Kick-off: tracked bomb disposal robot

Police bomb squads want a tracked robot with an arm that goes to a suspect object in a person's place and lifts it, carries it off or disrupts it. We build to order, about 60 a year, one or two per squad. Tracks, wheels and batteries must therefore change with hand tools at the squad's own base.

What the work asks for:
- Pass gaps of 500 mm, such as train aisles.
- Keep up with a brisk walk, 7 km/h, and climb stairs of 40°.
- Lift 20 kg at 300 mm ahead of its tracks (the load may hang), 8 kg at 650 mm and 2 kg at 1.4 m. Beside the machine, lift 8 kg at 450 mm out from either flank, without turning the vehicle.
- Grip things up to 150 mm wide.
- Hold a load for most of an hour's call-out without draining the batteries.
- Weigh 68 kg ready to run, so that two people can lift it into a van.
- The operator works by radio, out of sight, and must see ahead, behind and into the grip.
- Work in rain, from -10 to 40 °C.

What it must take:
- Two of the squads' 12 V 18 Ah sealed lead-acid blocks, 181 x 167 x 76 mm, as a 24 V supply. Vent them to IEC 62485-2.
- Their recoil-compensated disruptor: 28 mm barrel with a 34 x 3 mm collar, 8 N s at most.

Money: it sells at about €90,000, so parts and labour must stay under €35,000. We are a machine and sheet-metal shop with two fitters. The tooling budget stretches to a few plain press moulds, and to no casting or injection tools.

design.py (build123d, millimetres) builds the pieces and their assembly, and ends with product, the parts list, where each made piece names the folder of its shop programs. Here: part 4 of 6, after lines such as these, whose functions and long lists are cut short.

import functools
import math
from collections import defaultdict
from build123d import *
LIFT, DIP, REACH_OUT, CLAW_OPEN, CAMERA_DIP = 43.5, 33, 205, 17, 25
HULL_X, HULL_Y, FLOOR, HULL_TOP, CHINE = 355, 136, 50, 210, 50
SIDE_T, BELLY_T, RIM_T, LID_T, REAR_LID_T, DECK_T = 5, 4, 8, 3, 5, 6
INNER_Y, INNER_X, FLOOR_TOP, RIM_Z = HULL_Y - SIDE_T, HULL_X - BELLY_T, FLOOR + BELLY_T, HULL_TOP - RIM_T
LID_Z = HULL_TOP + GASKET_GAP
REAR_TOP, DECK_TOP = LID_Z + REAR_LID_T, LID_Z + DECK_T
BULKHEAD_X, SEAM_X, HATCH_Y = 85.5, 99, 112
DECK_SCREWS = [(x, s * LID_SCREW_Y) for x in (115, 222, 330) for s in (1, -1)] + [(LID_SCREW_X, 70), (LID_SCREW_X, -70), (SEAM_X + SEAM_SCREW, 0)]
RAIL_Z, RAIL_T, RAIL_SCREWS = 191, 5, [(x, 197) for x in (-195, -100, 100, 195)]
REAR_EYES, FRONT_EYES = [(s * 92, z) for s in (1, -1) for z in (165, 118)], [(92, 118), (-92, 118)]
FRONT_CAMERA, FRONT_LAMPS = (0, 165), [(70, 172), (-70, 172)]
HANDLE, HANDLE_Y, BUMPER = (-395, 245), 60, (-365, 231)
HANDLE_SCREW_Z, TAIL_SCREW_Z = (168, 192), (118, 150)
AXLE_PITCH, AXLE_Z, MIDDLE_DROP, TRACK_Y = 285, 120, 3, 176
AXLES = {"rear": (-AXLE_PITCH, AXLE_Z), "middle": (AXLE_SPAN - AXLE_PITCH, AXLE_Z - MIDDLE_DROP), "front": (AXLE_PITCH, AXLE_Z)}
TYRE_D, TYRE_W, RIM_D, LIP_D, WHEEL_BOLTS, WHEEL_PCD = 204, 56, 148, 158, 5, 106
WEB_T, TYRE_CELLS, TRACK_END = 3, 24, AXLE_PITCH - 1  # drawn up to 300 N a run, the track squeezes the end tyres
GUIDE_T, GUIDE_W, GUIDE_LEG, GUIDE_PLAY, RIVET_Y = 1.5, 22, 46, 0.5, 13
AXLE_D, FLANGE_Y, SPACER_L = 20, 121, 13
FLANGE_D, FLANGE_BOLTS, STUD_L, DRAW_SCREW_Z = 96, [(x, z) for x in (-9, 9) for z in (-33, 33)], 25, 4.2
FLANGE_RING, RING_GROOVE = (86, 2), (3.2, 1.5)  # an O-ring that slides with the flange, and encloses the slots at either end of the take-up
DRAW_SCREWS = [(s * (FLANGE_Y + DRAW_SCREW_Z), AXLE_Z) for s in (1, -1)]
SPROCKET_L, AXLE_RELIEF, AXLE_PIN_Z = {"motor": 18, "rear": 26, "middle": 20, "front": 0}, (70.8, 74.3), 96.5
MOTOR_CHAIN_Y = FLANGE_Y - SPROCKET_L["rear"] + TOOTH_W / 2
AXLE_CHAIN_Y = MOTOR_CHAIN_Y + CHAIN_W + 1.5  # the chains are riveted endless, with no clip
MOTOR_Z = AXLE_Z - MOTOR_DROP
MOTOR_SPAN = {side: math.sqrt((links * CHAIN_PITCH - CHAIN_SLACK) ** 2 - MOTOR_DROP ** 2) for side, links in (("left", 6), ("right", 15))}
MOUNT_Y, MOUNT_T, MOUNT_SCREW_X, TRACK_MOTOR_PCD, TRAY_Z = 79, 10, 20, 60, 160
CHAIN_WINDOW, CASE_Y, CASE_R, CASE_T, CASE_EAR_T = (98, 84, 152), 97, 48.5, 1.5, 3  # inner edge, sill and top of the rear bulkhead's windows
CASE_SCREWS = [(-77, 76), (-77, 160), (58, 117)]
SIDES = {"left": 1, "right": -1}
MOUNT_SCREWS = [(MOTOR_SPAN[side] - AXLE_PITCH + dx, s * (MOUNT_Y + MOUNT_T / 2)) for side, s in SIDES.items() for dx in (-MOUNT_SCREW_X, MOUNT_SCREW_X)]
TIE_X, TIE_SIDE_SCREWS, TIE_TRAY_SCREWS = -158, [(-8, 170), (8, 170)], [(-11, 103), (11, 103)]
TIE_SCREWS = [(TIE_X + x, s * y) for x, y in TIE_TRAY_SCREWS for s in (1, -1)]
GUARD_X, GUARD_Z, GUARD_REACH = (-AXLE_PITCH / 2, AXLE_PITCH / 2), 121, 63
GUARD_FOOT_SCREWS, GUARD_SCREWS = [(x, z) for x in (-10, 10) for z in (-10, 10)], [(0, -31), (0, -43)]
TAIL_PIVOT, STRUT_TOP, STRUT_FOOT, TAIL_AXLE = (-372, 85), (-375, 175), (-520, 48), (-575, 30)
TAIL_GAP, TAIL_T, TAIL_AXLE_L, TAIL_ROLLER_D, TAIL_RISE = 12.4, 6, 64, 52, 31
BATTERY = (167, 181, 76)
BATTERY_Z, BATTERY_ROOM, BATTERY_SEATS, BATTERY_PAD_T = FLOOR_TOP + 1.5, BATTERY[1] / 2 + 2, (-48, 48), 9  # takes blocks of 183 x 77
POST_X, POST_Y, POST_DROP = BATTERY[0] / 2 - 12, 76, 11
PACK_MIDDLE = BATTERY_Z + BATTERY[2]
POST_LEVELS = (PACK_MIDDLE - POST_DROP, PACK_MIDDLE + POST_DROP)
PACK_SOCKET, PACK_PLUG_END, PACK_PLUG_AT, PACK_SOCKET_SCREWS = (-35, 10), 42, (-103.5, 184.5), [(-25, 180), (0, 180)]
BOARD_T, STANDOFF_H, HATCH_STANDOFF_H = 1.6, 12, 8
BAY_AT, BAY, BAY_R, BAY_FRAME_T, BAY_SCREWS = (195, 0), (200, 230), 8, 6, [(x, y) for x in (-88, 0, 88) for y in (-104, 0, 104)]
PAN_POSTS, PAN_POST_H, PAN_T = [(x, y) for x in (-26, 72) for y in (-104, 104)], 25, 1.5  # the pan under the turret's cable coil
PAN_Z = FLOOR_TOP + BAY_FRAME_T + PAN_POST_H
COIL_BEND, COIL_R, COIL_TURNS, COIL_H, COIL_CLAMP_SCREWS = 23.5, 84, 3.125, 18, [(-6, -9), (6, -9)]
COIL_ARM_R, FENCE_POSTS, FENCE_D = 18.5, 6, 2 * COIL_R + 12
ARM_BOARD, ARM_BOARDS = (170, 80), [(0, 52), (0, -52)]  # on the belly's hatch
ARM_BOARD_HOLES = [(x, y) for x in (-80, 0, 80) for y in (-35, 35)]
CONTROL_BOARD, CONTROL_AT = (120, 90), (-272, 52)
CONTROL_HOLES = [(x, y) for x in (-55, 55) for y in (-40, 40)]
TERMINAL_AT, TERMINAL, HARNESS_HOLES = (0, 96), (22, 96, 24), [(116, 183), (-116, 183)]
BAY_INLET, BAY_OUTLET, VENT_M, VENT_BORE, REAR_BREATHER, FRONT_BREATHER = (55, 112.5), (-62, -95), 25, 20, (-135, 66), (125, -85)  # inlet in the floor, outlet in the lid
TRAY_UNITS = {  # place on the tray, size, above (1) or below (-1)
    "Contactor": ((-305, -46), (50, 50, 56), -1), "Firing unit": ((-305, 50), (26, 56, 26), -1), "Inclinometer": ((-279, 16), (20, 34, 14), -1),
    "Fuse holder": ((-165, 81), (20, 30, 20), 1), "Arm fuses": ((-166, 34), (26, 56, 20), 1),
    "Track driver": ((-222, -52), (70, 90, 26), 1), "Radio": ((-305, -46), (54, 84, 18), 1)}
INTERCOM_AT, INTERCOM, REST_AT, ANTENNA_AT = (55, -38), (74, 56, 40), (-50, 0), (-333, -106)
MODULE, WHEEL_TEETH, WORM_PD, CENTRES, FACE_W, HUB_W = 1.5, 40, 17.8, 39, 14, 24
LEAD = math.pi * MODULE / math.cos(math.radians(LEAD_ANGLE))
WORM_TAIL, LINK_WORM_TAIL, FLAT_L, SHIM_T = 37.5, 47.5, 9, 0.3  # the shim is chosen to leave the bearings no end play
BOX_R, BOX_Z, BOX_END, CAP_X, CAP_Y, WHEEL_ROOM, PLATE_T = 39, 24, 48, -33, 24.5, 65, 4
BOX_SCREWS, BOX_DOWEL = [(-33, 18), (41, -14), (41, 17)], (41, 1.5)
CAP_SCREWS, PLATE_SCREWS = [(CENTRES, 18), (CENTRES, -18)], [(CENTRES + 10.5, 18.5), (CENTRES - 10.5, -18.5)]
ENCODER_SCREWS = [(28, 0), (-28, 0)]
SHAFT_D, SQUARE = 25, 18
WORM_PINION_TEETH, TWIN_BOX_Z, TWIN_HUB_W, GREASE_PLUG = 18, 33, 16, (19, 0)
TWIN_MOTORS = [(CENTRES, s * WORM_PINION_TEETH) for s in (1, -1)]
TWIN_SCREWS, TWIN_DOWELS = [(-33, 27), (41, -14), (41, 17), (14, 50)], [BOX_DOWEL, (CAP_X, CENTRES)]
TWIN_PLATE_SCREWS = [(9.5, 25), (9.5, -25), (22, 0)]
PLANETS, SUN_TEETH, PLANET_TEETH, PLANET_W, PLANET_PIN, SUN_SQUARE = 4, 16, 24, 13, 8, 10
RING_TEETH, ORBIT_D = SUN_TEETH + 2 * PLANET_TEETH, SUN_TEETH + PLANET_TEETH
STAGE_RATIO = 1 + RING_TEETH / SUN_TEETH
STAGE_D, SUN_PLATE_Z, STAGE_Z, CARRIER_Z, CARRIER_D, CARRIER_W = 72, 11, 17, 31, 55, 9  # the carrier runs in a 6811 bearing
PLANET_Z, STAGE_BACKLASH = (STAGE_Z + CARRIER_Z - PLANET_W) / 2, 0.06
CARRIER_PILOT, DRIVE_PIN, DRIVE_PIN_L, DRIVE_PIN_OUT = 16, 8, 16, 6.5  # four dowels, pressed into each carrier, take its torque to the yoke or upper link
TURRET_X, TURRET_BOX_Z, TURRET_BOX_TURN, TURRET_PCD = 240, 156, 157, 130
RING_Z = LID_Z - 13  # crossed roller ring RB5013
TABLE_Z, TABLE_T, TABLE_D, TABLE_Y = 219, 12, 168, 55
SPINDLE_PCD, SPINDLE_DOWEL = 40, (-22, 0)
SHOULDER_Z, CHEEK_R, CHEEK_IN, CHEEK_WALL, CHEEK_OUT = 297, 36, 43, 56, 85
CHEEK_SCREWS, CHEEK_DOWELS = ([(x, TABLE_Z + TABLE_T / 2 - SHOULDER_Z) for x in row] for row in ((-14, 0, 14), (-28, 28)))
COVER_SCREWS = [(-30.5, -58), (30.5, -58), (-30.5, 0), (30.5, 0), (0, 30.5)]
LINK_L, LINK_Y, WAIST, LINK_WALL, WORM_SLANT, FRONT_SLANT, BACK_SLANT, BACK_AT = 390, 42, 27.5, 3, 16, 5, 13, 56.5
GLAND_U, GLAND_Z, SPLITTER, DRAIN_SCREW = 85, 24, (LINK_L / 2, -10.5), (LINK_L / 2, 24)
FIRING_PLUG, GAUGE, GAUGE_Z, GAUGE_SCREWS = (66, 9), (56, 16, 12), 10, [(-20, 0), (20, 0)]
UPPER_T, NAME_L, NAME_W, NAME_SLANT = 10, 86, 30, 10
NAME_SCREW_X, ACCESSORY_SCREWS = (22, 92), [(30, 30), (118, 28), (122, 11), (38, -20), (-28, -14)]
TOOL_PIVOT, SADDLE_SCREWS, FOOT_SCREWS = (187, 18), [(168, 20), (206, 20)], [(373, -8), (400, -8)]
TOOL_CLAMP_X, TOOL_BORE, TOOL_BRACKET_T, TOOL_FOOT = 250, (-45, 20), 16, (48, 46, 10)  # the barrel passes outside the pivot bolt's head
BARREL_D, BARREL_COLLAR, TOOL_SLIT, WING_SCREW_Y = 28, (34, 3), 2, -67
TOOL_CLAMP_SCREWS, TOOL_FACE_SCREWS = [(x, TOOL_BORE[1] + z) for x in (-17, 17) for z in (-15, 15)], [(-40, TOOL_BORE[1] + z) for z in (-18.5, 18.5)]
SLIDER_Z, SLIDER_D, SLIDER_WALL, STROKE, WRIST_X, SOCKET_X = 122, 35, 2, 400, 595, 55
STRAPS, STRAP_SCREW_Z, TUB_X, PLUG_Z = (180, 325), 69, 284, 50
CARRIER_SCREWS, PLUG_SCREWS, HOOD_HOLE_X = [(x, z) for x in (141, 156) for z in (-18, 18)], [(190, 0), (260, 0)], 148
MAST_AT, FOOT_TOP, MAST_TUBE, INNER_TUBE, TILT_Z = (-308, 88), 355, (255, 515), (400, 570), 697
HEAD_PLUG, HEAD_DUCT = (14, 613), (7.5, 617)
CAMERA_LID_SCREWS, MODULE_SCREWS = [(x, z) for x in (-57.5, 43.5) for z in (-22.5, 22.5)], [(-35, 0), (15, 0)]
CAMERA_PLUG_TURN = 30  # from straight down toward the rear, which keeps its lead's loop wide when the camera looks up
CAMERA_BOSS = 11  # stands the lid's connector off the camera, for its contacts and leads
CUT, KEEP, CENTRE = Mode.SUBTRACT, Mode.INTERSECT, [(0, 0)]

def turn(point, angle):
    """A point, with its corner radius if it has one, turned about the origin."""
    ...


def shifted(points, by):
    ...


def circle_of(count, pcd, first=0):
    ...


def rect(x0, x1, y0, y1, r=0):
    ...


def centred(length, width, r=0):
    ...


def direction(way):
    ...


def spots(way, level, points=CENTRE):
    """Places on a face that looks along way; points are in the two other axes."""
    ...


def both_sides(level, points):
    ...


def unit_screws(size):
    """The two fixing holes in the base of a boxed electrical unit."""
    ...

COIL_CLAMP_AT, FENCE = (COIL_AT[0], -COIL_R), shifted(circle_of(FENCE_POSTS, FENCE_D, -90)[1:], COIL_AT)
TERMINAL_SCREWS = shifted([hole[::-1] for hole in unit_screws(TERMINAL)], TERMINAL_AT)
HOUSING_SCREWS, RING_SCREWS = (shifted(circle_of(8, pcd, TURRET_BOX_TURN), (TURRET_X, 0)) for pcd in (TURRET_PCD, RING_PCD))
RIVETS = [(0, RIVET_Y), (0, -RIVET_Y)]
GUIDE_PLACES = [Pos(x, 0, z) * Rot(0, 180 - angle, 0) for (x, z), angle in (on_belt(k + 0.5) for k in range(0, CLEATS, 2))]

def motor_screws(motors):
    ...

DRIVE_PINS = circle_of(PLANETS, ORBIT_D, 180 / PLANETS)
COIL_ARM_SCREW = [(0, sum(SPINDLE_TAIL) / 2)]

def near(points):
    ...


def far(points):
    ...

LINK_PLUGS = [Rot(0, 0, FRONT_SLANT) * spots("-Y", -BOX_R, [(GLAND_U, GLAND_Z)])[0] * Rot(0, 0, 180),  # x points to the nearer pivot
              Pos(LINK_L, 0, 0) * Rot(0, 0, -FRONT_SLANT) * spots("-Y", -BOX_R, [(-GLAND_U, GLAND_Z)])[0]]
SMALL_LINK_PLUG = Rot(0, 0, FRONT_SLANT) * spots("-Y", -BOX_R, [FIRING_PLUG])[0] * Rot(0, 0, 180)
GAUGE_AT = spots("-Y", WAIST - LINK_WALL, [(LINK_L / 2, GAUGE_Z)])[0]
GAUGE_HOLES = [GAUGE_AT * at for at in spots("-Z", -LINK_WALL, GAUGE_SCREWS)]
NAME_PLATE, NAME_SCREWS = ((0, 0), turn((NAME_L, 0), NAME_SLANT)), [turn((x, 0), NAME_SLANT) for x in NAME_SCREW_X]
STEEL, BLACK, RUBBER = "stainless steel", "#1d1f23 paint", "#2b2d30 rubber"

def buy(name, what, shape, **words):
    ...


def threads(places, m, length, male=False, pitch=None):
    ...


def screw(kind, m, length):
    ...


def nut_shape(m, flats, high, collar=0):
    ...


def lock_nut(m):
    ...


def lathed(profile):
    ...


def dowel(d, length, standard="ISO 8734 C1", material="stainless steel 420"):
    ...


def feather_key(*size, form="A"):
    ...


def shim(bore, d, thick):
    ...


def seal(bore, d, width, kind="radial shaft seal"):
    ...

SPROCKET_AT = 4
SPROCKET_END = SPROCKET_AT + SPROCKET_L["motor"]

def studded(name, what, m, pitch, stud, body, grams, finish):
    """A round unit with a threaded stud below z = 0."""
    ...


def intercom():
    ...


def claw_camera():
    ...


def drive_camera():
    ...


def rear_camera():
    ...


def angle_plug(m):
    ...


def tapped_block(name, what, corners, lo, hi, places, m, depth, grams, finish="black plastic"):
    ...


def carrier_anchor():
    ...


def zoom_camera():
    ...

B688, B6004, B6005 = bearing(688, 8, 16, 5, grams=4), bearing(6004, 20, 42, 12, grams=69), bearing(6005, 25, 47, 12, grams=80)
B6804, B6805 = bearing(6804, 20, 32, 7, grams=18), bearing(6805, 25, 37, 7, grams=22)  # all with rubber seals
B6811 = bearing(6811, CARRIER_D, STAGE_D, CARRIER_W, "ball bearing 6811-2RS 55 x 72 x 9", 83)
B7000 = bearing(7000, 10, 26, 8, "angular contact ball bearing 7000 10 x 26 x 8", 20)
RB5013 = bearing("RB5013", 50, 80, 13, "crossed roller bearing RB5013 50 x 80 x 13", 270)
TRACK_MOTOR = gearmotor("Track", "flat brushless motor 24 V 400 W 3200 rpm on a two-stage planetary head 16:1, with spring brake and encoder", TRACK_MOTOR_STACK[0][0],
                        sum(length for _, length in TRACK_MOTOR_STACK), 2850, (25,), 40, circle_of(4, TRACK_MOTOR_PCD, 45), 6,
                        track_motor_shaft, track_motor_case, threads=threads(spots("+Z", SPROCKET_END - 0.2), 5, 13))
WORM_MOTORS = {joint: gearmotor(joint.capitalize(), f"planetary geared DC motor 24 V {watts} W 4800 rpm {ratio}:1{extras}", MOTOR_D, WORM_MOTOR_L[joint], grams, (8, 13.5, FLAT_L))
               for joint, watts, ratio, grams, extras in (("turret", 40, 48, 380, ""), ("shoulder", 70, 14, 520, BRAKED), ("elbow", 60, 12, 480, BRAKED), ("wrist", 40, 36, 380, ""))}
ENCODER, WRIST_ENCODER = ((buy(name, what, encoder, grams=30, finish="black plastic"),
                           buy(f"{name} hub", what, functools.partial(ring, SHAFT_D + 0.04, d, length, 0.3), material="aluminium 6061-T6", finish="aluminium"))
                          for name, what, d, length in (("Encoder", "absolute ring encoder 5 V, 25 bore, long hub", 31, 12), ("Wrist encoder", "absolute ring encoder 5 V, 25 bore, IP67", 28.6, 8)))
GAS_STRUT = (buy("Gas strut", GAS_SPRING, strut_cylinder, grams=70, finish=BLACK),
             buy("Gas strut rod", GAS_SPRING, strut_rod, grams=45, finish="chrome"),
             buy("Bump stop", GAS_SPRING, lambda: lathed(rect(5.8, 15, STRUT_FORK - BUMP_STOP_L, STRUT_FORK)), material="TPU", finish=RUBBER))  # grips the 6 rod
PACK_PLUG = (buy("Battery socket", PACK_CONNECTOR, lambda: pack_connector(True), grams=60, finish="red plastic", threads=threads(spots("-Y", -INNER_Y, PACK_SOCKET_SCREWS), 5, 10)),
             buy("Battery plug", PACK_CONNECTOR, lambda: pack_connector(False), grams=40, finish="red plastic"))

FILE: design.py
buy("Intercom", "sealed loudspeaker with amplifier 12 V 5 W, with M12 plug", intercom, grams=210, finish=BLACK, threads=threads(spots("-Z", 0, unit_screws(INTERCOM)), 4, 9))
STUD = dict(grams=90, finish=BLACK)
buy("Drive camera", "sealed colour camera 12 V 1 W, rear stud", drive_camera, **STUD, threads=threads(spots("+Z", 0), 12, 14, True))
buy("Rear camera", "sealed colour camera 12 V 1 W, tilting foot", rear_camera, **STUD, threads=threads(spots("+Z", 0), 12, 16, True))
buy("Claw camera", "sealed colour camera 12 V 1 W with LED ring, hollow stud", claw_camera, grams=35, finish=BLACK, threads=threads(spots("+Z", 0), 12, 7, True))
buy("Zoom camera", "zoom block camera 12 V 3 W", zoom_camera, grams=190, finish="steel", threads=threads(spots("-Z", -23, MODULE_SCREWS), 3, 7))
buy("Camera window", "glass window 29.8 x 2", lambda: lathed([(0, -2), (29.8, -2), (29.8, 0), (0, 0)]), material="glass", finish="clear", grams=4)
for plug, size, poles in (("Angle plug", 12, "16 poles of 4 A"), ("Trunk plug", 16, "19 poles of 5 A"), ("Signal plug", 16, "26 poles of 3 A"),
                          ("Firing plug", 12, "4 poles of 4 A, screened, with a coding of its own")):
    buy(plug, f"sealed right-angle connector, keyed, {poles}, M{size} x 1.5 panel thread", functools.partial(angle_plug, size), grams=2 * size, finish=BLACK,
        threads=threads(spots("+Z", 0), size, 7, True, 1.5))
    buy(f"Panel nut M{size}", f"brass panel nut M{size} x 1.5", functools.partial(nut_shape, size, size + 3, 3), material="brass C360", finish="nickel",
        threads=threads(spots("+Z", 3), size, 3, pitch=1.5))
buy("Carrier anchor", "cable carrier end bracket with socket", carrier_anchor, grams=12, finish="black plastic")
studded("Drive lamp", "sealed LED lamp 12 V 3 W", 12, 1.5, 14, [(32, 0), (32, 16, 1.5), (26, 16), (24, 14), (0, 14)], 40, "aluminium")
studded("Breather", "membrane vent M12 x 1.5, IP67, 4 l/min at 7 kPa", 12, 1.5, 7, [(16, 0), (16, 5, 1.5), (0, 5)], 4, "black plastic")
studded("Microphone", "sealed microphone 12 V", 12, 1.5, 16, [(26, 0, 1), (26, 50, 2), (0, 50)], 50, BLACK)
studded("Antenna", "whip antenna 2.4 GHz on a spring base", 12, 1, 22, [(20, 0), (20, 16, 2), (14, 16), (14, 64), (17, 64), (17, 76, 2), (9, 76), (8, 204, 2), (0, 204)], 90, BLACK)
studded("Main switch", "sealed rotary main switch 24 V 10 A", 16, 1, 20, [(22, 0), (22, 4, 1), (12, 4), (12, 16, 1), (0, 16)], 35, STEEL)
studded("Panel lamp", "status lamp 24 V 0.5 W", 16, 1, 16, [(24, 0), (24, 4, 2), (0, 4)], 12, "white plastic")
studded("Stop button", "latching emergency stop button 24 V 3 A, 30 mushroom, twist to release", 16, 1, 28,
        [(21, 0), (21, 8), (14, 8), (14, 14), (30, 14), (30, 24, 3), (0, 24)], 25, "#c0281e plastic")
studded("Reset button", "sealed push button 24 V 1 A", 12, 1, 16, [(15, 0), (15, 5), (10, 5), (10, 7), (13, 7), (13, 14, 2), (0, 14)], 12, "#c0281e plastic")
studded("Arming key", "sealed key switch 24 V 3 A, key free only when off", 12, 1, 20, [(16, 0), (16, 4, 1), (0, 4)], 20, STEEL)
studded("Firing socket", "sealed keyed firing socket, 4 poles, with shorting cap", 16, 1.5, 7, [(19, 0), (19, 10, 1.5), (0, 10)], 20, BLACK)
studded("Deck connector", "sealed keyed M12 panel socket with its screw-locked plug", 12, 1.5, 8, [(17, 0), (17, 3.5), (12, 3.5), (12, 5.5), (15, 5.5), (15, 16), (9, 22), (0, 22)], 14, BLACK)
studded("Charge socket", "sealed charging socket 24 V 10 A with cap", 12, 1, 16, [(16, 0), (16, 10, 1), (0, 10)], 18, STEEL)

studded("Boom connector", "sealed circular connector, keyed, 26 poles of 3 A", 20, 1.5, 15, [(24, 0), (24, 14, 1), (20, 14), (20, 34), (12, 42), (0, 42)], 55, BLACK)
tapped_block("Harness splitter", "potted harness splitter with keyed sockets", centred(16, 16, 2), 4 - LINK_Y, LINK_Y - 4, spots("+Z", LINK_Y - 4) + spots("-Z", 4 - LINK_Y), 4, 9, 35)
tapped_block("Load sensor", "bolt-on strain transducer with amplifier 5 V, 250 microstrain, compensated for aluminium", centred(*GAUGE[:2], 2), 0, GAUGE[2],
             spots("-Z", 0, GAUGE_SCREWS), 4, 9, 30, "aluminium")
tapped_block("Limit switch", "inductive proximity sensor 5 V, range 2.5", centred(8, 13, 1), -8, 0, spots("+Z", 0), 3, 6, 5)
tapped_block("Wrist connector", "cable carrier end with sealed keyed sockets", rect(170, 280, -10, 10, 3), 0, 17, spots("-Z", 0, PLUG_SCREWS), 3, 7, 50)


# ---------------------------------------------------------------- putting together
PLACES, BODIES, JOINS = defaultdict(list), defaultdict(list, hull=[]), []
JOINTS, COUPLES, DRIVES, LOOPS, STOPS = [], [], [], [], []
HERE = Location()


def rounded(vector):
    return [round(v, 4) + 0 for v in vector]


def point_in(frame, *point):
    return rounded((frame * Pos(*(point or (0, 0, 0)))).position)


def way_in(frame, way):
    return rounded(((frame * Pos(direction(way) if isinstance(way, str) else Vector(way).normalized())).position - frame.position))


def frame_at(origin, x, z):
    return Plane(origin, x_dir=x, z_dir=z).location


class Bench:
    """A group that is built aside: it takes places in the coordinates of its frame, and notes each copy's place, body, joins and step in the product's."""

    def __init__(self, name, body, frame=HERE):
        self.name, self.body, self.frame, self.steps = name, body, frame, []

    def aside(self, name, body=None, at=HERE):
        return Bench(name, body or self.body, self.frame * at)

    def copy(self, piece, at, body):
        PLACES[piece].append(self.frame * at)
        BODIES[body or self.body].append(name := f"{piece}-{len(PLACES[piece])}")
        return name

    def step(self, names, way, travel, **words):
        move = {} if not self.steps or "in_place" in words or "path" in words else {"from": way, "travel": travel}
        self.steps.append({"put": names, **move, **words})

    def put(self, piece, at=HERE, way=None, body=None, travel=80, words=None, **joins):
        """One copy; it comes along its own z, or from way. Each further word is a kind of join, with the copies that it is joined to."""
        name = self.copy(piece, at, body)
        self.step([name], way_in(self.frame, way) if way else way_in(self.frame * at, "+Z"), travel, **words or {})
        for kind, others in joins.items():
            join(kind, name, *([others] if isinstance(others, str) else others))
        return name

    def each(self, piece, places, body=None, travel=60, back=False):
        """Copies that don't touch each other, each along its own z."""
        ways = defaultdict(list)
        for at in places:
            ways[tuple(way_in(self.frame * at, "-Z" if back else "+Z"))].append(self.copy(piece, at, body))
        for way, names in ways.items():
            self.step(names, list(way), travel)
        return [name for names in ways.values() for name in names]

    def screws(self, kind, m, length, places, body=None):
        return self.each(screw(kind, m, length), places, body, length + 25)

    def unit(self, pieces, at, moving, way=None, fixed=None, travel=60):
        """The fixed part and the moving parts of a bought unit."""
        names = [self.copy(pieces[0], at, fixed), *(self.copy(piece, at, moving) for piece in pieces[1:])]
        self.step(names, way_in(self.frame, way) if way else way_in(self.frame * at, "+Z"), travel)
        return names

    def bearing(self, pieces, at, moving, seat, way=None, travel=60):
        outer, inner = self.unit(pieces, at, moving, way, travel=travel)
        join("press", outer, seat)
        return inner

    def take(self, group, way="+Z", travel=200, **words):
        move = {"from": way_in(self.frame, way), "travel": travel} if any("put" in s for s in self.steps) and not {"path", "in_place"} & set(words) else {}
        self.steps += [{"group": group.name, "steps": group.steps}, {"put": ["@" + group.name], **move, **words}]


def join(kind, name, *others):
    JOINS.extend([name, other, kind] for other in others)


def spot(way, level, point=(0, 0)):
    return spots(way, level, [point])[0]


def joint(name, on, moves, frame, way, span=None, kind="hinge", **words):
    JOINTS.append({"name": name, "type": kind, "on": on, "moves": moves, "at": point_in(frame), "axis": way_in(frame, way), **({"range": span} if span else {}), **words})


def drive(name, by, rated, peak, speed, **words):
    DRIVES.append({"joint": name, "by": by, "rated": rated, "peak": peak, "speed": speed, **words})


SHOULDER = Pos(TURRET_X, 0, SHOULDER_Z)
LOWER = SHOULDER * Rot(0, LIFT, 0)
RIGHT_HALF, LEFT_HALF = LOWER * frame_at((0, 0, 0), (-1, 0, 0), (0, -1, 0)), LOWER * frame_at((-LINK_L, 0, 0), (1, 0, 0), (0, 1, 0))
UPPER = LOWER * Pos(-LINK_L, 0, 0) * Rot(0, DIP - LIFT, 0)
WRIST = UPPER * Pos(WRIST_X + REACH_OUT, 0, SLIDER_Z)
HAND = WRIST * Rot(0, -DIP, 0)
BOXES = {"turret": frame_at((TURRET_X, 0, TURRET_BOX_Z), (*turn((1, 0), TURRET_BOX_TURN), 0), (0, 0, -1)),
         "shoulder": RIGHT_HALF * Rot(0, 0, -WORM_SLANT), "elbow": LEFT_HALF * Rot(0, 0, -WORM_SLANT), "wrist": WRIST * frame_at((0, 0, 0), (-1, 0, 0), (0, 1, 0))}
MAST = Pos(*MAST_AT, 0)
CAMERA = MAST * Pos(0, 0, TILT_Z) * Rot(0, CAMERA_DIP, 0)
CAMERA_PLUG, HEAD_SOCKET = spot("-Y", -27 - CAMERA_BOSS) * Rot(0, 0, -90 - CAMERA_PLUG_TURN), spot("-X", -19, HEAD_PLUG) * Rot(0, 0, 180)
OUTWARD, AXLE_PIECES = {"left": "+Y", "right": "-Y"}, {"rear": "Axle", "middle": "Middle axle", "front": "Idler axle"}


def build_hull(robot):
    belly = robot.put("Belly")
    join("weld", belly, *robot.each("Battery tray", [Pos(x, 0, FLOOR_TOP) for x in BATTERY_SEATS], travel=200))
    frame = robot.put("Hatch frame", Pos(*BAY_AT, FLOOR_TOP + BAY_FRAME_T), travel=200, weld=belly)
    walls = [robot.put(piece, Pos(s * (BULKHEAD_X + 2), 0, 0), travel=200, weld=belly) for piece, s in (("Front bulkhead", 1), ("Bulkhead", -1))]
    sides = [robot.put("Hull side", Pos(0, s * (HULL_Y - SIDE_T / 2), 0), OUTWARD[side], weld=[belly, *walls]) for side, s in SIDES.items()]
    rim = robot.put("Hull rim", Pos(0, 0, RIM_Z), weld=[belly, *sides, *walls])  # all seams TIG welded
    robot.put("Hatch gasket", Pos(*BAY_AT, FLOOR_TOP), "-Z", glue=frame)
    for wall, x in zip(walls, (BULKHEAD_X + 4, -BULKHEAD_X)):
        robot.put("Harness seal", spot("+X", x, HARNESS_HOLES[0]), travel=20, glue=wall)
    robot.put("Battery lead seal", spot("+X", -BULKHEAD_X, HARNESS_HOLES[1]), travel=20, glue=walls[1])
    robot.put("Bay vent", Pos(*BAY_INLET, FLOOR_TOP), words={"path": [[0, 0, 30], [0, -36, 0], [0, 0, 200]]}, glue=belly)  # inlet, with its hood inside against splashes
    robot.each("Vent nut", spots("-Z", FLOOR, [BAY_INLET]))
    for side, s in SIDES.items():
        out = Rot(0, 0, 90 - 90 * s)
        robot.put("Side rail", out * Pos(0, HULL_Y, RAIL_Z), OUTWARD[side])
        robot.screws("Button", 4, 10, spots(OUTWARD[side], s * (HULL_Y + RAIL_T), RAIL_SCREWS))
        for x in GUARD_X:
            at = Pos(x, s * HULL_Y, GUARD_Z) * out
            robot.put("Guard bracket", at, OUTWARD[side])
            robot.screws("Cap", 4, 10, [at * h for h in spots("+Y", 5, GUARD_FOOT_SCREWS)])
    join("glue", belly, *robot.each("Eye bolt", spots("-X", -HULL_X, REAR_EYES) + spots("+X", HULL_X, FRONT_EYES)))
    robot.each(lock_nut(8), spots("+X", -INNER_X, REAR_EYES) + spots("-X", INNER_X, FRONT_EYES))
    robot.put("Drive camera", spot("+X", HULL_X, FRONT_CAMERA), glue=belly)
    join("glue", belly, *robot.each("Drive lamp", spots("+X", HULL_X, FRONT_LAMPS)))
    robot.each("Thin nut M12", spots("-X", INNER_X, [FRONT_CAMERA, *FRONT_LAMPS]))
    build_tail(robot, belly)
    grip = robot.aside("carrying handle")
    grip.put("Handle", spot("+Y", 0, HANDLE))
    for side, s in SIDES.items():
        grip.put("Handle arm", Pos(0, s * (HANDLE_Y + 5), 0), OUTWARD[side], glue=belly)
    grip.each("Plain washer M8", both_sides(HANDLE_Y + 10, [HANDLE]))
    grip.screws("Button", 8, 25, both_sides(HANDLE_Y + 11.6, [HANDLE]))
    grip.each("Bumper", both_sides(HANDLE_Y + 10, [BUMPER]))
    grip.each("Washer M6", both_sides(HANDLE_Y + 49.4, [BUMPER]))
    grip.screws("Cap", 6, 50, both_sides(HANDLE_Y + 51, [BUMPER]))
    robot.take(grip, "-X")
    robot.screws("Button", 5, 16, spots("+X", -INNER_X, [(s * (HANDLE_Y + 5), z) for s in (1, -1) for z in HANDLE_SCREW_Z]))
    return rim, sides


def build_track_drive(robot, side):
    s, out, sprockets = SIDES[side], OUTWARD[side], {}
    for name, centre in AXLES.items():
        wheel = f"{side} {name} wheel"
        hub = robot.aside(f"{side} {name} axle unit", at=spot(out, s * FLANGE_Y, centre))
        housing = hub.put("Axle housing")
        hub.each("Flange stud", spots("+Z", STUD_L, FLANGE_BOLTS))  # sealed in for good: only their nuts are slackened to set chain and track
        hub.put("Flange O-ring", Pos(0, 0, INNER_Y - FLANGE_Y - RING_GROOVE[1] / 2))  # greased
        rings = [hub.bearing(B6004, HERE, wheel, housing, "-Z")]
        hub.put("Axle spacer", Pos(0, 0, 12), body=wheel)
        rings.append(hub.bearing(B6004, Pos(0, 0, 12 + SPACER_L), wheel, housing))
        hub.put(seal(25, 42, 7), Pos(0, 0, 38), press=housing)
        shaft = hub.aside(f"{side} {name} axle", wheel)
        join("press", shaft.put(AXLE_PIECES[name]), *rings)
        if length := SPROCKET_L[name]:
            shaft.put(feather_key(6, 6, length - 4), Pos(6.5, 0, -length / 2), "+X")
            sprockets[name] = shaft.put(f"{name.capitalize()} sprocket", Pos(0, 0, -length), travel=135)
        hub.take(shaft, "-Z")
        hub.put("Axle spacer", Pos(0, 0, 24 + SPACER_L), body=wheel)
        hub.put(feather_key(6, 6, 16), Pos(6.5, 0, 60), "+X", wheel)
        robot.take(hub, path=[[0, -s * 112, 0], [0, 0, 200]])
        robot.each("Plain washer M6", spots(out, s * HULL_Y, shifted(FLANGE_BOLTS, centre)))
        robot.each(lock_nut(6), spots(out, s * (HULL_Y + 1.6), shifted(FLANGE_BOLTS, centre)))  # a ring spanner reaches them behind the wheel
        joint(wheel, "hull", wheel, spot(out, s * TRACK_Y, centre) * Rot(90 - 90 * s, 0, 0), "+Z")
    draw = spot("+X", HULL_X, next(h for h in DRAW_SCREWS if h[0] * s > 0))
    robot.put("Sealing washer", draw)
    robot.screws("Cap", 5, 35, [draw * Pos(0, 0, 1)])  # draws the front axle forward, and so tightens the track
    return sprockets


def build_track_motor(robot, side):
    s, rotor = SIDES[side], f"{side} track motor"
    power = robot.aside(f"{side} motor unit", at=Pos(MOTOR_SPAN[side] - AXLE_PITCH, s * MOUNT_Y, MOTOR_Z) * Rot(0, 0, 90 - 90 * s))
    power.put("Motor mount")
    motor = power.unit(TRACK_MOTOR, spot("+Y", 0), rotor, "-Y")
    power.screws("Countersunk", 6, 20, spots("+Y", MOUNT_T, circle_of(4, TRACK_MOTOR_PCD, 45)))
    pinion = power.put("Sprocket", spot("+Y", SPROCKET_AT), body=rotor)
    end_washers(power, spots("+Y", SPROCKET_END), rotor)
    robot.take(power, path=[[0, 0, 20], [0 if s > 0 else -18, 0, 35], [0, -s * 16, 0], [0, 0, 200]])  # the right one goes in first, round the rim's cross bar
    robot.screws("Button", 5, 14, spots("-Z", FLOOR, [h for h in MOUNT_SCREWS if h[1] * s > 0]))
    joint(rotor, "hull", rotor, Pos(power.frame.position), "+Y")
    drive(f"{side} rear wheel", motor, 17, 45, 1200, brake=True)
    return pinion


def fit_chains(robot, side, sprockets, pinion, wall):
    """The motor drives the rear axle, and that the middle one; the track turns the front wheel."""
    s, (x, z) = SIDES[side], AXLES["middle"]
    for follows, wheel, chain, at in ((f"{side} track motor", pinion, f"{side.capitalize()} motor chain", Pos(-AXLE_PITCH, s * MOTOR_CHAIN_Y, AXLE_Z)),
                                      (f"{side} middle wheel", sprockets["middle"], "Axle chain", Pos(x, s * AXLE_CHAIN_Y, z) * Rot(0, 0, 180))):
        COUPLES.append({"follows": follows, "drive": f"{side} rear wheel", "between": [wheel, sprockets["rear"]], "belt": robot.put(chain, at, words={"in_place": "opened"})})
    through_bay = {"path": [[0, -s * 45, 0], [0, 0, 20], [10, 0, 0], [0, 0, 200]]}
    robot.put(f"{side.capitalize()} chain case", words=through_bay, glue=wall)
    for at in spots("-Y" if s > 0 else "+Y", s * (INNER_Y - CASE_EAR_T), CASE_SCREWS):
        robot.put(screw("Button", 4, 8), at, words=through_bay)


def end_washers(bench, places, body):
    bench.each("End washer", places, body)
    bench.screws("Countersunk", 5, 12, [at * Pos(0, 0, 2) for at in places], body)


def build_wheels(robot, side):
    """The track is riveted on the bench and laid round its three loose wheels. With the front axle slid back, all go on together with 10 of slack."""
    s, out, tyres, hubs, wheels = SIDES[side], OUTWARD[side], [], [], robot.aside(f"{side} wheels in their track")
    for name, centre in AXLES.items():
        wheel = wheels.aside(f"{side} {name} wheel", f"{side} {name} wheel", spot(out, s * TRACK_Y, centre))
        wheel.put("Wheel")
        tyres.append([wheel.body, wheel.put("Tyre", way="-Z")])
        wheel.put("Rim ring", Rot(180, 0, 0))
        wheel.screws("Hexagon", 6, 14, spots("+Z", WEB_T, circle_of(WHEEL_BOLTS, WHEEL_PCD)))
        wheel.each(lock_nut(6), spots("-Z", -WEB_T, circle_of(WHEEL_BOLTS, WHEEL_PCD)))
        wheels.take(wheel, out)
        hubs.append(wheel)
    belt = wheels.aside(f"{side} track", at=Pos(0, s * TRACK_Y, AXLE_Z))
    track = belt.put("Track", overmould=belt.put("Track carcass"), words={"in_place": "poured"})
    guides = belt.each("Track guide", GUIDE_PLACES)
    for k, rivet in enumerate(belt.each(RIVET, [at * hole for at in GUIDE_PLACES for hole in spots("+Z", GUIDE_T, RIVETS)])):
        join("stake", rivet, track, guides[k // len(RIVETS)])
    wheels.take(belt, in_place="wound")
    robot.take(wheels, out)
    for wheel in hubs:
        shaft = next(copy for copy in BODIES[wheel.body] if copy.split("-")[0] in AXLE_PIECES.values())
        robot.put("Washer M14", wheel.frame * Pos(0, 0, 16.5), body=wheel.body)
        robot.put(lock_nut(14), wheel.frame * Pos(0, 0, 22.5), body=wheel.body)
        robot.put("Spring pin", wheel.frame * spot("+X", -10, (0, FLANGE_Y + AXLE_PIN_Z - TRACK_Y)), body=wheel.body, travel=30, press=shaft)
    for x in GUARD_X:
        at = Pos(x, s * (HULL_Y + GUARD_REACH), GUARD_Z) * Rot(0, 0, 90 - 90 * s)
        robot.put("Guard", at, words={"path": [[0, s * 2.2, 0], [0, 0, 13.5], [0, s * 60, 0]]})  # its edge drops behind the guides
        robot.screws("Countersunk", 4, 10, [at * h for h in spots("+Y", 3, GUARD_SCREWS)])
    COUPLES.append({"follows": tyres[2][0], "drive": tyres[0][0], "between": [tyres[2][1], tyres[0][1]], "belt": track})
    return [[tyres[0][0], track]]


def build_tail(robot, belly):
    robot.put("Tail bracket", way="-X", glue=belly)
    robot.screws("Cap", 6, 14, spots("+X", -INNER_X, [(0, z) for z in TAIL_SCREW_Z]))
    tail, side = robot.aside("tail", "tail"), TAIL_GAP / 2 + TAIL_T
    axle = tail.put("Tail axle", spot("+Y", 0, TAIL_AXLE))
    for name, s in SIDES.items():
        tail.put("Tail plate", Pos(0, s * (side - TAIL_T / 2), 0), OUTWARD[name], press=axle)
        at = spot(OUTWARD[name], s * TAIL_AXLE_L / 2, TAIL_AXLE)
        tail.put("Tail roller", at * Pos(0, 0, 0.1), body=f"{name} tail roller")
        tail.put("Shoulder screw", at)
    robot.take(tail, "-X")
    lean = math.degrees(math.atan2(STRUT_TOP[0] - STRUT_FOOT[0], STRUT_TOP[1] - STRUT_FOOT[1]))
    at = Pos(STRUT_FOOT[0], 0, STRUT_FOOT[1]) * Rot(0, lean, 0)
    *strut, bump_stop = robot.unit(GAS_STRUT, at, "strut rod", (-1, 0, 1), "strut", 120)
    join("press", bump_stop, strut[1])
    for pin, level, length, body in ((TAIL_PIVOT, side, 35, "tail"), (STRUT_FOOT, side, 35, "tail"), (STRUT_TOP, 10, 30, "strut rod")):
        robot.screws("Button", 6, length, spots("-Y", -level, [pin]), body)  # a pivot: its lock nut is only run up snug
        robot.put(lock_nut(6), spot("+Y", level, pin), body=body, travel=30)
    joint("tail", "hull", "tail", spot("+Y", 0, TAIL_PIVOT), "+Z", [0, TAIL_RISE], holds_by=strut)
    for name, s in SIDES.items():
        joint(f"{name} tail roller", "tail", f"{name} tail roller", spot("+Y", s * (TAIL_AXLE_L / 2 + 8), TAIL_AXLE), "+Z")
    joint("strut eye", "hull", "strut rod", spot("+Y", 0, STRUT_TOP), "+Z", [-5, 30])
    joint("strut", "strut rod", "strut", at * Pos(0, 0, 110), "+Z", [0, 47], "slide")
    LOOPS.append({"between": ["strut", "tail"], "at": point_in(at), "axis": [0, 1, 0]})
    STOPS.extend([{"joint": "tail", "at": 0, "between": strut}, {"joint": "tail", "at": TAIL_RISE, "between": [strut[0], bump_stop]}])


def build_electrics(robot):
    robot.put("Harness clip", words={"path": [[0, -30, 0], [0, 0, 100]]})
    robot.screws("Button", 5, 10, spots("+Y", HULL_Y, PACK_SOCKET_SCREWS))
    robot.step([robot.copy(piece, HERE, None) for piece in PACK_PLUG], None, None, path=[[0, 30, 0], [0, 0, 100]])
    robot.screws("Button", 5, 12, spots("-Y", -HULL_Y, PACK_SOCKET_SCREWS))
    robot.put("Terminal box", spot("+X", BULKHEAD_X + 4, TERMINAL_AT) * Rot(0, 0, 90), words={"path": [[40, 0, 0], [0, 0, 200]]})
    robot.screws("Countersunk", 4, 10, spots("-X", BULKHEAD_X, TERMINAL_SCREWS))
    hatch = robot.aside("belly hatch", at=Pos(*BAY_AT, FLOOR))
    cover = hatch.put("Belly hatch")
    join("press", cover, *hatch.each("Blind standoff", spots("+Z", 0, [h for at in ARM_BOARDS for h in shifted(ARM_BOARD_HOLES, at)]), back=True))
    for at in ARM_BOARDS:
        hatch.put("Thermal pad", Pos(*at, LID_T), glue=cover)
        hatch.put("Arm driver board", Pos(*at, HATCH_STANDOFF_H))
        hatch.screws("Button", 3, 6, spots("+Z", HATCH_STANDOFF_H + BOARD_T, shifted(ARM_BOARD_HOLES, at)))
    hatch.each("Gasket washer", spots("+Z", LID_T, BAY_SCREWS))
    robot.take(hatch, "-Z")
    robot.screws("Countersunk", 4, 10, spots("-Z", FLOOR, shifted(BAY_SCREWS, BAY_AT)))
    robot.each("Pan post", spots("+Z", PAN_Z - PAN_POST_H, shifted(PAN_POSTS, BAY_AT)))
    pan = robot.aside("cable pan", at=Pos(*BAY_AT, PAN_Z))
    join("press", pan.put("Cable pan"), *pan.each(FENCE_POST, spots("+Z", 0, FENCE), back=True))
    pan.put("Coil clamp", Pos(*COIL_CLAMP_AT, PAN_T))
    pan.screws("Button", 3, 12, spots("-Z", 0, shifted(COIL_CLAMP_SCREWS, COIL_CLAMP_AT)))
    robot.take(pan)
    robot.screws("Button", 4, 8, spots("+Z", PAN_Z + PAN_T, shifted(PAN_POSTS, BAY_AT)))
    for s in SIDES.values():
        at = Pos(TIE_X, 0, 0) * Rot(0, 0, 90 - 90 * s)
        robot.put("Tray bracket", at, words={"path": [[0, 0, 12], [0, -s * 24, 0], [0, 0, 200]]})
        robot.each("Washer M5", [at * h for h in spots("+Y", HULL_Y, TIE_SIDE_SCREWS)])
        robot.screws("Button", 5, 16, [at * h for h in spots("+Y", HULL_Y + 1.2, TIE_SIDE_SCREWS)])
    tray = robot.aside("electronics", at=Pos(0, 0, TRAY_Z))
    plate = tray.put("Electronics tray")
    join("press", plate, *tray.each(STANDOFF, spots("+Z", 0, shifted(CONTROL_HOLES, CONTROL_AT)), back=True))
    for name, (at, size, side) in TRAY_UNITS.items():
        tray.put(name, Pos(*at, 3) if side > 0 else Pos(*at, 0) * Rot(180, 0, 0))
        tray.screws("Countersunk", 4, 10, spots(*(("-Z", 0) if side > 0 else ("+Z", 3)), shifted(unit_screws(size), at)))
    robot.take(tray)
    robot.screws("Button", 5, 12, spots("+Z", TRAY_Z + 3, MOUNT_SCREWS + TIE_SCREWS))
    robot.put("Control board", Pos(*CONTROL_AT, TRAY_Z + STANDOFF_H))
    robot.screws("Button", 3, 6, spots("+Z", TRAY_Z + STANDOFF_H + BOARD_T, shifted(CONTROL_HOLES, CONTROL_AT)))
    pack = robot.aside("battery pack")  # strapped and wired on the bench; it unplugs, and lifts out by its handle
    blocks = [pack.put("Battery", Pos(0, 0, BATTERY_Z) * Rot(0, 0, 180)), pack.put("Battery", Pos(0, 0, PACK_MIDDLE + BATTERY[2]) * Rot(0, 180, 0), "+Z")]
    pack.put("Battery strap", Pos(0, 0, BATTERY_Z), words={"in_place": "tied"}, tie=blocks)
    pack.put("Main fuse", spot("+X", POST_X, (POST_Y, PACK_MIDDLE)))  # is the link between the two batteries, so that no lead is unfused
    pack.screws("Cap", 5, 10, spots("+X", POST_X + 2, [(POST_Y, z) for z in POST_LEVELS]))
    pack.each("Battery terminal", spots("+X", POST_X, [(-POST_Y, z) for z in POST_LEVELS]))
    robot.take(pack)


# Rated: the motors' torque through their gearheads (0.84), the 40:1 worm (0.42 to 0.45, self-locking) and, at shoulder and elbow, the 5:1 planetary stages (0.96).
# So no worm wheel bears more than 57 N m, and no worm more than 1.9 kN of thrust. Peak: the drivers' current limit, which also spares the gearing.
WORM_RATINGS = {"turret": (57, 70, 15), "shoulder": (255, 295, 10), "elbow": (178, 220, 12), "wrist": (43, 60, 20)}


def keyway_angle(box, keyed):
    """keyed is the frame whose x the wheels' keyway follows."""
    along = way_in(box.frame.inverse() * keyed, "+X")
    return round(math.degrees(math.atan2(along[1], along[0])), 1)


WORM_AXIS = frame_at((0, CENTRES, 0), (0, -1, 0), (1, 0, 0))


def fit_worm_set(box, case, name, pieces, output, angle):
    """The far bearing, the wheel, and then the worm, which is screwed in through the wheel's throat. Returns the worm's and the wheel's copy."""
    rotor, spun = f"{name} worm", WORM_AXIS * Rot(0, 0, WHEEL_TEETH * angle)
    rings = [box.bearing(B7000, WORM_AXIS * Pos(0, 0, 20), rotor, case, "-X", 90)]
    wheel = box.put(pieces[1], Rot(0, 0, angle), body=output)
    screw_set = box.aside(f"{rotor} set", at=spun)
    shaft = screw_set.put(pieces[0], body=rotor)
    join("press", shaft, screw_set.bearing(B7000, spot("-Z", -20), rotor, case), *rings)
    box.take(screw_set, "-X", 90, lead=round(LEAD, 4), at=point_in(box.frame * WORM_AXIS))
    box.put(shim(19, 26, SHIM_T), WORM_AXIS * spot("-Z", -28))
    joint(rotor, box.body, rotor, box.frame * WORM_AXIS, "+Z")
    return [shaft, wheel]


def fit_motor(power, name, axis, angle, rotor):
    face = Pos(0, 0, BOX_END + PLATE_T) * Rot(180, 0, 0)
    motor = [power.copy(WORM_MOTORS[name][0], axis * face, None), power.copy(WORM_MOTORS[name][1], axis * Rot(0, 0, angle) * face, rotor)]
    power.step(motor, way_in(power.frame, "+X"), 60)
    return motor


def build_worm_drive(box, case, name, output, keyed):
    """One worm, motor and wheel in a box. Returns the wheel's place."""
    angle, rotor, power = keyway_angle(box, keyed), f"{name} worm", box.aside(f"{name} motor unit")
    pair = fit_worm_set(box, case, name, ("Worm", "Worm wheel"), output, angle)
    COUPLES.append({"follows": rotor, "drive": name, "ratio": -WHEEL_TEETH if name == "turret" else WHEEL_TEETH, "between": pair})
    box.put("Worm cap", way="-X")
    box.screws("Countersunk", 4, 16, spots("-X", -BOX_R, CAP_SCREWS))
    power.put("Motor plate", Pos(BOX_END, 0, 0))
    drive(name, fit_motor(power, name, WORM_AXIS, WHEEL_TEETH * angle, rotor), *WORM_RATINGS[name])
    power.screws("Countersunk", 3, 8, spots("-X", BOX_END, motor_screws([(CENTRES, 0)])))
    power.put("Coupling", WORM_AXIS * Rot(0, 0, WHEEL_TEETH * angle) * Pos(0, 0, 29.5), "-X", rotor)
    box.take(power, "+X")
    box.screws("Countersunk", 4, 12, spots("+X", BOX_END + PLATE_T, PLATE_SCREWS))
    return Rot(0, 0, angle)


def fit_planetary_stage(box, name, output, sleeve, angle, number):
    """One side's sun, ring, planets and carrier; angle is the carrier's. Returns the couple between its sun and a planet."""
    flip, suns, spin = Rot(180 * number, 0, 0), f"{name} suns", -RING_TEETH / PLANET_TEETH
    wall = box.aside(f"{name} sun plate {number + 1}", at=flip)
    join("press", sleeve, wall.bearing(B6805, Pos(0, 0, TWIN_HUB_W / 2), suns, wall.put("Sun plate"), "-Z"))
    box.take(wall, way_in(flip, "+Z"), 60)
    annulus = box.put("Ring gear", Rot(0, 180 * number, 0))
    sun = box.put("Sun gear", Rot(0, 0, STAGE_RATIO * angle) * flip, body=suns)
    carrier = box.aside(f"{name} carrier {number + 1}", output, Rot(0, 0, angle) * flip)
    shaft, orbit = carrier.put(f"{name.capitalize()} shaft"), circle_of(PLANETS, ORBIT_D)
    join("press", shaft, carrier.unit(B6811, Pos(0, 0, CARRIER_Z), output, "-Z", box.body)[1])
    race = dowel(PLANET_PIN, 24, "DIN 6325, 60 HRC", "bearing steel 100Cr6")  # the needles run on it
    join("press", shaft, *carrier.each(race, spots("+Z", PLANET_Z, orbit), back=True))
    pins = carrier.each(dowel(DRIVE_PIN, DRIVE_PIN_L), spots("+Z", CHEEK_IN + DRIVE_PIN_OUT - DRIVE_PIN_L, DRIVE_PINS))
    join("press", shaft, *pins)
    for k, at in enumerate(spots("+Z", PLANET_Z, orbit), 1 + PLANETS * number):
        body = f"{name} planet {k}"
        carrier.put("Needle cage", at, "-Z", body, 30)
        planet = carrier.put("Planet gear", at * Rot(0, 0, 180 / PLANET_TEETH + spin * angle * (1 - 2 * number)), "-Z", body, 30)
        joint(body, output, body, carrier.frame * at * Pos(0, 0, PLANET_W / 2) * flip, "+Z")
        COUPLES.append({"follows": body, "drive": name, "ratio": spin, "between": [planet, annulus], "planet": True})
    box.take(carrier, way_in(flip, "+Z"), 60)
    return {"follows": suns, "drive": body, "ratio": STAGE_RATIO / spin, "between": [sun, planet], "planet": True}


def build_twin_drive(box, name, output, keyed):
    """Two motors geared to one worm, whose wheel turns the sun of a planetary stage on each side."""
    case, pin, angle, suns, rotor = box.put("Twin worm box"), dowel(6, 75), keyway_angle(box, keyed), f"{name} suns", f"{name} worm"
    box.put(pin, Pos(*TWIN_DOWELS[0], -37.5), press=case)
    pair = fit_worm_set(box, case, name, ("Link worm", "Link worm wheel"), suns, STAGE_RATIO * angle)
    box.put("Worm plug", spot("+X", 0, (CENTRES, 0)), "-X")
    box.put(pin, Pos(*TWIN_DOWELS[1], -37.5), press=case)
    box.screws("Set", 6, 6, spots("-X", -BOX_R, [GREASE_PLUG]))  # grease plug, reached with the arm in place
    hub = box.aside(f"{name} wheel sleeve", suns, Rot(0, 0, STAGE_RATIO * angle))
    sleeve = hub.put("Wheel sleeve")
    hub.put(feather_key(8, 7, TWIN_HUB_W, form="B"), Pos(SHAFT_D / 2 - 4, 0, 0), "+X")
    box.take(hub)
    joint(suns, box.body, suns, box.frame, "+Z")
    meshes = [fit_planetary_stage(box, name, output, sleeve, angle, number) for number in (0, 1)]
    COUPLES.extend([meshes[0], {"follows": rotor, "drive": suns, "ratio": WHEEL_TEETH, "between": pair}])
    spun, level, power = WHEEL_TEETH * STAGE_RATIO * angle, Pos(0, 0, LINK_WORM_TAIL - FLAT_L + 0.5), box.aside(f"{name} motor unit")
    middle = box.put("Worm pinion", WORM_AXIS * Rot(0, 0, spun) * level, body=rotor, glue=pair[0])
    power.put("Twin motor plate", Pos(BOX_END, 0, 0))
    rotors = {f"{name} motor {k}": Pos(0, 0, z) * WORM_AXIS for k, (_, z) in enumerate(TWIN_MOTORS, 1)}
    motors = [fit_motor(power, name, axis, 90 - spun, body) for body, axis in rotors.items()]
    power.screws("Countersunk", 3, 8, spots("-X", BOX_END, motor_screws(TWIN_MOTORS)))
    for (body, axis), motor in zip(rotors.items(), motors):
        pinion = power.put("Worm pinion", axis * Rot(0, 0, 90 - spun) * level, "-X", body, glue=motor[1])
        joint(body, box.body, body, box.frame * axis * Pos(0, 0, BOX_END + PLATE_T), "+Z")
        COUPLES.append({"follows": body, "drive": rotor, "ratio": -1, "between": [pinion, middle]})
    box.take(power, "+X")
    box.screws("Countersunk", 4, 12, spots("+X", BOX_END + PLATE_T, TWIN_PLATE_SCREWS))
    drive(name, motors[0], *WORM_RATINGS[name], brake=True)


def fit_encoder(bench, at, output, pieces, hub_out):
    hub = bench.copy(pieces[1], at * Pos(0, 0, -hub_out), output)
    bench.step([bench.copy(pieces[0], at, None), hub], way_in(bench.frame * at, "+Z"), 60)
    bench.screws("Countersunk", 3, 12, [at * h for h in spots("+Z", 6, ENCODER_SCREWS)])
    return hub


def keyed_shaft(box, piece, body, at):
    group = box.aside(piece.lower(), body, at)
    shaft = group.put(piece)
    group.put(feather_key(8, 7, 22), Pos(SHAFT_D / 2 - 4, 0, 0), "+X")
    box.take(group)
    return shaft

def build_turret(robot):
    deck, box_at, centre = robot.aside("turret"), BOXES["turret"], Pos(TURRET_X, 0, 0)
    joint("turret", "hull", "turret", centre * Pos(0, 0, RING_Z + 6), "+Z", [-170, 170])
    housing = deck.put("Turret housing", box_at)
    deck.put("Ring clamp", centre * Pos(0, 0, TURRET_BOX_Z + BOX_Z), body="turret")
    deck.put(shim(72, 80, SHIM_T), centre * Pos(0, 0, RING_Z - SHIM_T))
    race = deck.bearing(RB5013, centre * Pos(0, 0, RING_Z), "turret", housing)
    plate = deck.put("Turret deck", Pos(0, 0, LID_Z))
    deck.screws("Countersunk", 6, 16, spots("+Z", DECK_TOP, HOUSING_SCREWS))
    deck.screws("Countersunk", 5, 16, spots("+Z", DECK_TOP, RING_SCREWS))
    deck.put("Breather", Pos(*FRONT_BREATHER, DECK_TOP))
    deck.put(seal(62, 72, 5), centre * Pos(0, 0, LID_Z + 0.5), press=plate)
    spindle = deck.put("Turret spindle", centre, body="turret", travel=130, press=race)
    hub = fit_encoder(deck, box_at * Pos(0, 0, 2 - BOX_Z), "turret", ENCODER, 2)
    deck.put(feather_key(8, 7, 22), centre * Pos(SHAFT_D / 2 - 4, 0, TURRET_BOX_Z), "+X", "turret")
    box = Bench("turret drive", deck.body, box_at)
    case = box.put("Worm box")
    box.put(dowel(5, 60), Pos(*BOX_DOWEL, -30), press=case)
    build_worm_drive(box, case, "turret", "turret", HERE)
    deck.take(box, "-Z")
    deck.put("Wheel spacer", box_at * Pos(0, 0, HUB_W / 2), body="turret")
    base = deck.aside("turret base", at=box_at)
    join("glue", spindle, hub)
    join("press", spindle, base.bearing(B6005, Pos(0, 0, BOX_Z), "turret", base.put("Turret base"), "-Z"))
    deck.take(base, "-Z")
    deck.screws("Cap", 4, 70, [box_at * h for h in spots("+Z", LINK_Y - 4.5, BOX_SCREWS)])
    deck.put("Shaft nut", box_at * Pos(0, 0, BOX_Z + 12), body="turret")
    deck.put("Coil arm", centre, "-Z", "turret")
    deck.screws("Cap", 4, 8, [centre * h for h in spots("-X", 4 - COIL_ARM_R, COIL_ARM_SCREW)], "turret")
    deck.put(dowel(5, 16), centre * Pos(*SPINDLE_DOWEL, TABLE_Z - 8.5), body="turret", press=spindle)
    deck.put("Cable seal", centre * Pos(0, 0, RING_Z - 8), body="turret", press=spindle)
    table = deck.put("Turntable", centre * Pos(0, 0, TABLE_Z), body="turret")
    join("press", table, *deck.each(dowel(6, 20), [SHOULDER * h for h in both_sides(TABLE_Y - 11, CHEEK_DOWELS)], "turret"))
    deck.screws("Cap", 6, 16, [centre * h for h in spots("+Z", TABLE_Z + TABLE_T - 6.5, circle_of(4, SPINDLE_PCD, 45))], "turret")
    robot.take(deck)
    robot.screws("Button", 5, 14, spots("+Z", DECK_TOP, DECK_SCREWS))


def build_lower_link(robot):
    link = robot.aside("lower link", "lower link")
    joint("shoulder", "turret", "lower link", SHOULDER, "+Y", [-LIFT, 170 - LIFT])
    joint("elbow", "lower link", "upper link", UPPER, "+Y", [-170, 0])
    halves = []
    for side, frame, plugs in (("left", LEFT_HALF, ("Signal plug", "Trunk plug", "Breather")), ("right", RIGHT_HALF, ("Signal plug", "Firing socket", "Firing plug"))):
        half = link.aside(f"{side} link half", at=frame)
        half.put("Link half")
        for plug, at, m in zip(plugs, [*LINK_PLUGS, SMALL_LINK_PLUG], (16, 16, 12)):
            half.put(plug, at)
            half.put(f"Panel nut M{m}", at * spot("-Z", -LINK_WALL), travel=12)
        half.put("Load sensor", GAUGE_AT, "-Z")  # reads the link's bending, and so the load in the claw
        half.screws("Countersunk", 4, 10, GAUGE_HOLES)
        half.screws("Cap", 4, 5, spots("+Y", WAIST, [DRAIN_SCREW]))
        halves.append(half)
    link.take(halves[0])
    for name, output, keyed in (("shoulder", "turret", HERE), ("elbow", "upper link", UPPER)):
        box = Bench(f"{name} drive", link.body, BOXES[name])
        build_twin_drive(box, name, output, keyed)
        link.take(box, "-Y")
    link.put("Harness splitter", RIGHT_HALF * Pos(*SPLITTER, 0), travel=120)
    link.take(halves[1], "-Y")
    link.screws("Cap", 4, 12, [frame * h for frame in (RIGHT_HALF, LEFT_HALF) for h in spots("+Z", LINK_Y - 4.5, near(TWIN_SCREWS) + far(TWIN_SCREWS))])
    link.screws("Countersunk", 4, 10, [frame * spot("+Z", LINK_Y, SPLITTER) for frame in (RIGHT_HALF, LEFT_HALF)])
    robot.take(link)
    for side, s in SIDES.items():
        at, lowered = SHOULDER * Rot(0, 0, 90 - 90 * s), {"path": [[0, s * 22, 0], [0, 0, 200]]}
        robot.put("Yoke cheek", at, body="turret", words=lowered)
        robot.screws("Cap", 5, 25, [at * h for h in spots("+Y", CHEEK_OUT - 17, CHEEK_SCREWS)], "turret")
        end_washers(robot, [at * spot("+Y", CHEEK_WALL)], "turret")
        robot.put("Yoke cover", at * Pos(0, CHEEK_OUT, 0), body="turret", words=lowered)
        robot.screws("Countersunk", 3, 10, [at * h for h in spots("+Y", CHEEK_OUT + 3, COVER_SCREWS)], "turret")


def build_upper_link(robot):
    body, face = "upper link", CHEEK_IN + UPPER_T
    left = robot.aside("upper link", body, UPPER)
    left.put("Left upper plate", Pos(0, CHEEK_IN, 0))
    left.put("Saddle", way="-Y")
    left.put("Boom connector", spot("-X", STRAPS[0] - 8, (0, PLUG_Z)))
    left.put("Nose foot", way="-Y")
    robot.take(left, "+Y")
    robot.put("Right upper plate", UPPER * Pos(0, -CHEEK_IN, 0), "-Y", body)
    robot.screws("Countersunk", 5, 20, [UPPER * h for h in both_sides(face, SADDLE_SCREWS)], body)
    robot.screws("Button", 6, 20, [UPPER * h for h in both_sides(face, FOOT_SCREWS)], body)
    end_washers(robot, [UPPER * h for h in both_sides(face - 3, CENTRE)], body)
    for side, s in SIDES.items():
        robot.put("Name plate", UPPER * Pos(0, s * (face - 0.5), 0), OUTWARD[side], body)
    robot.screws("Button", 3, 8, [UPPER * h for h in both_sides(face, NAME_SCREWS + ACCESSORY_SCREWS)], body)
    tool = robot.aside("tool mount", body, UPPER * Pos(0, -face, 0))
    tool.put("Tool bracket")
    tool.put("Tool clamp", Pos(TOOL_CLAMP_X, 0, 0), "-Y")
    tool.screws("Countersunk", 6, 25, spots("+Y", 0, shifted(TOOL_CLAMP_SCREWS, (TOOL_CLAMP_X, 0))))
    tool.screws("Button", 3, 6, spots("-X", TOOL_CLAMP_X - 11, TOOL_FACE_SCREWS))
    tool.put("Wing screw", spot("-Z", TOOL_BORE[1] - TOOL_FOOT[1] / 2, (TOOL_CLAMP_X, WING_SCREW_Y)))
    robot.take(tool, "-Y")
    robot.screws("Hexagon", 16, 45, [tool.frame * spot("-Y", -19, TOOL_PIVOT)], body)


def keyed_pinion(bench, piece, at, body, shaft, **words):
    bench.put(feather_key(2, 2, 6), at * Pos(shaft / 2 - 1.2, 0, 4.5), body=body, words={"path": [[2 * v for v in way_in(bench.frame * at, "+X")], [20 * v for v in way_in(bench.frame * at, "+Z")]]})
    return bench.put(piece, at, body=body, **words)
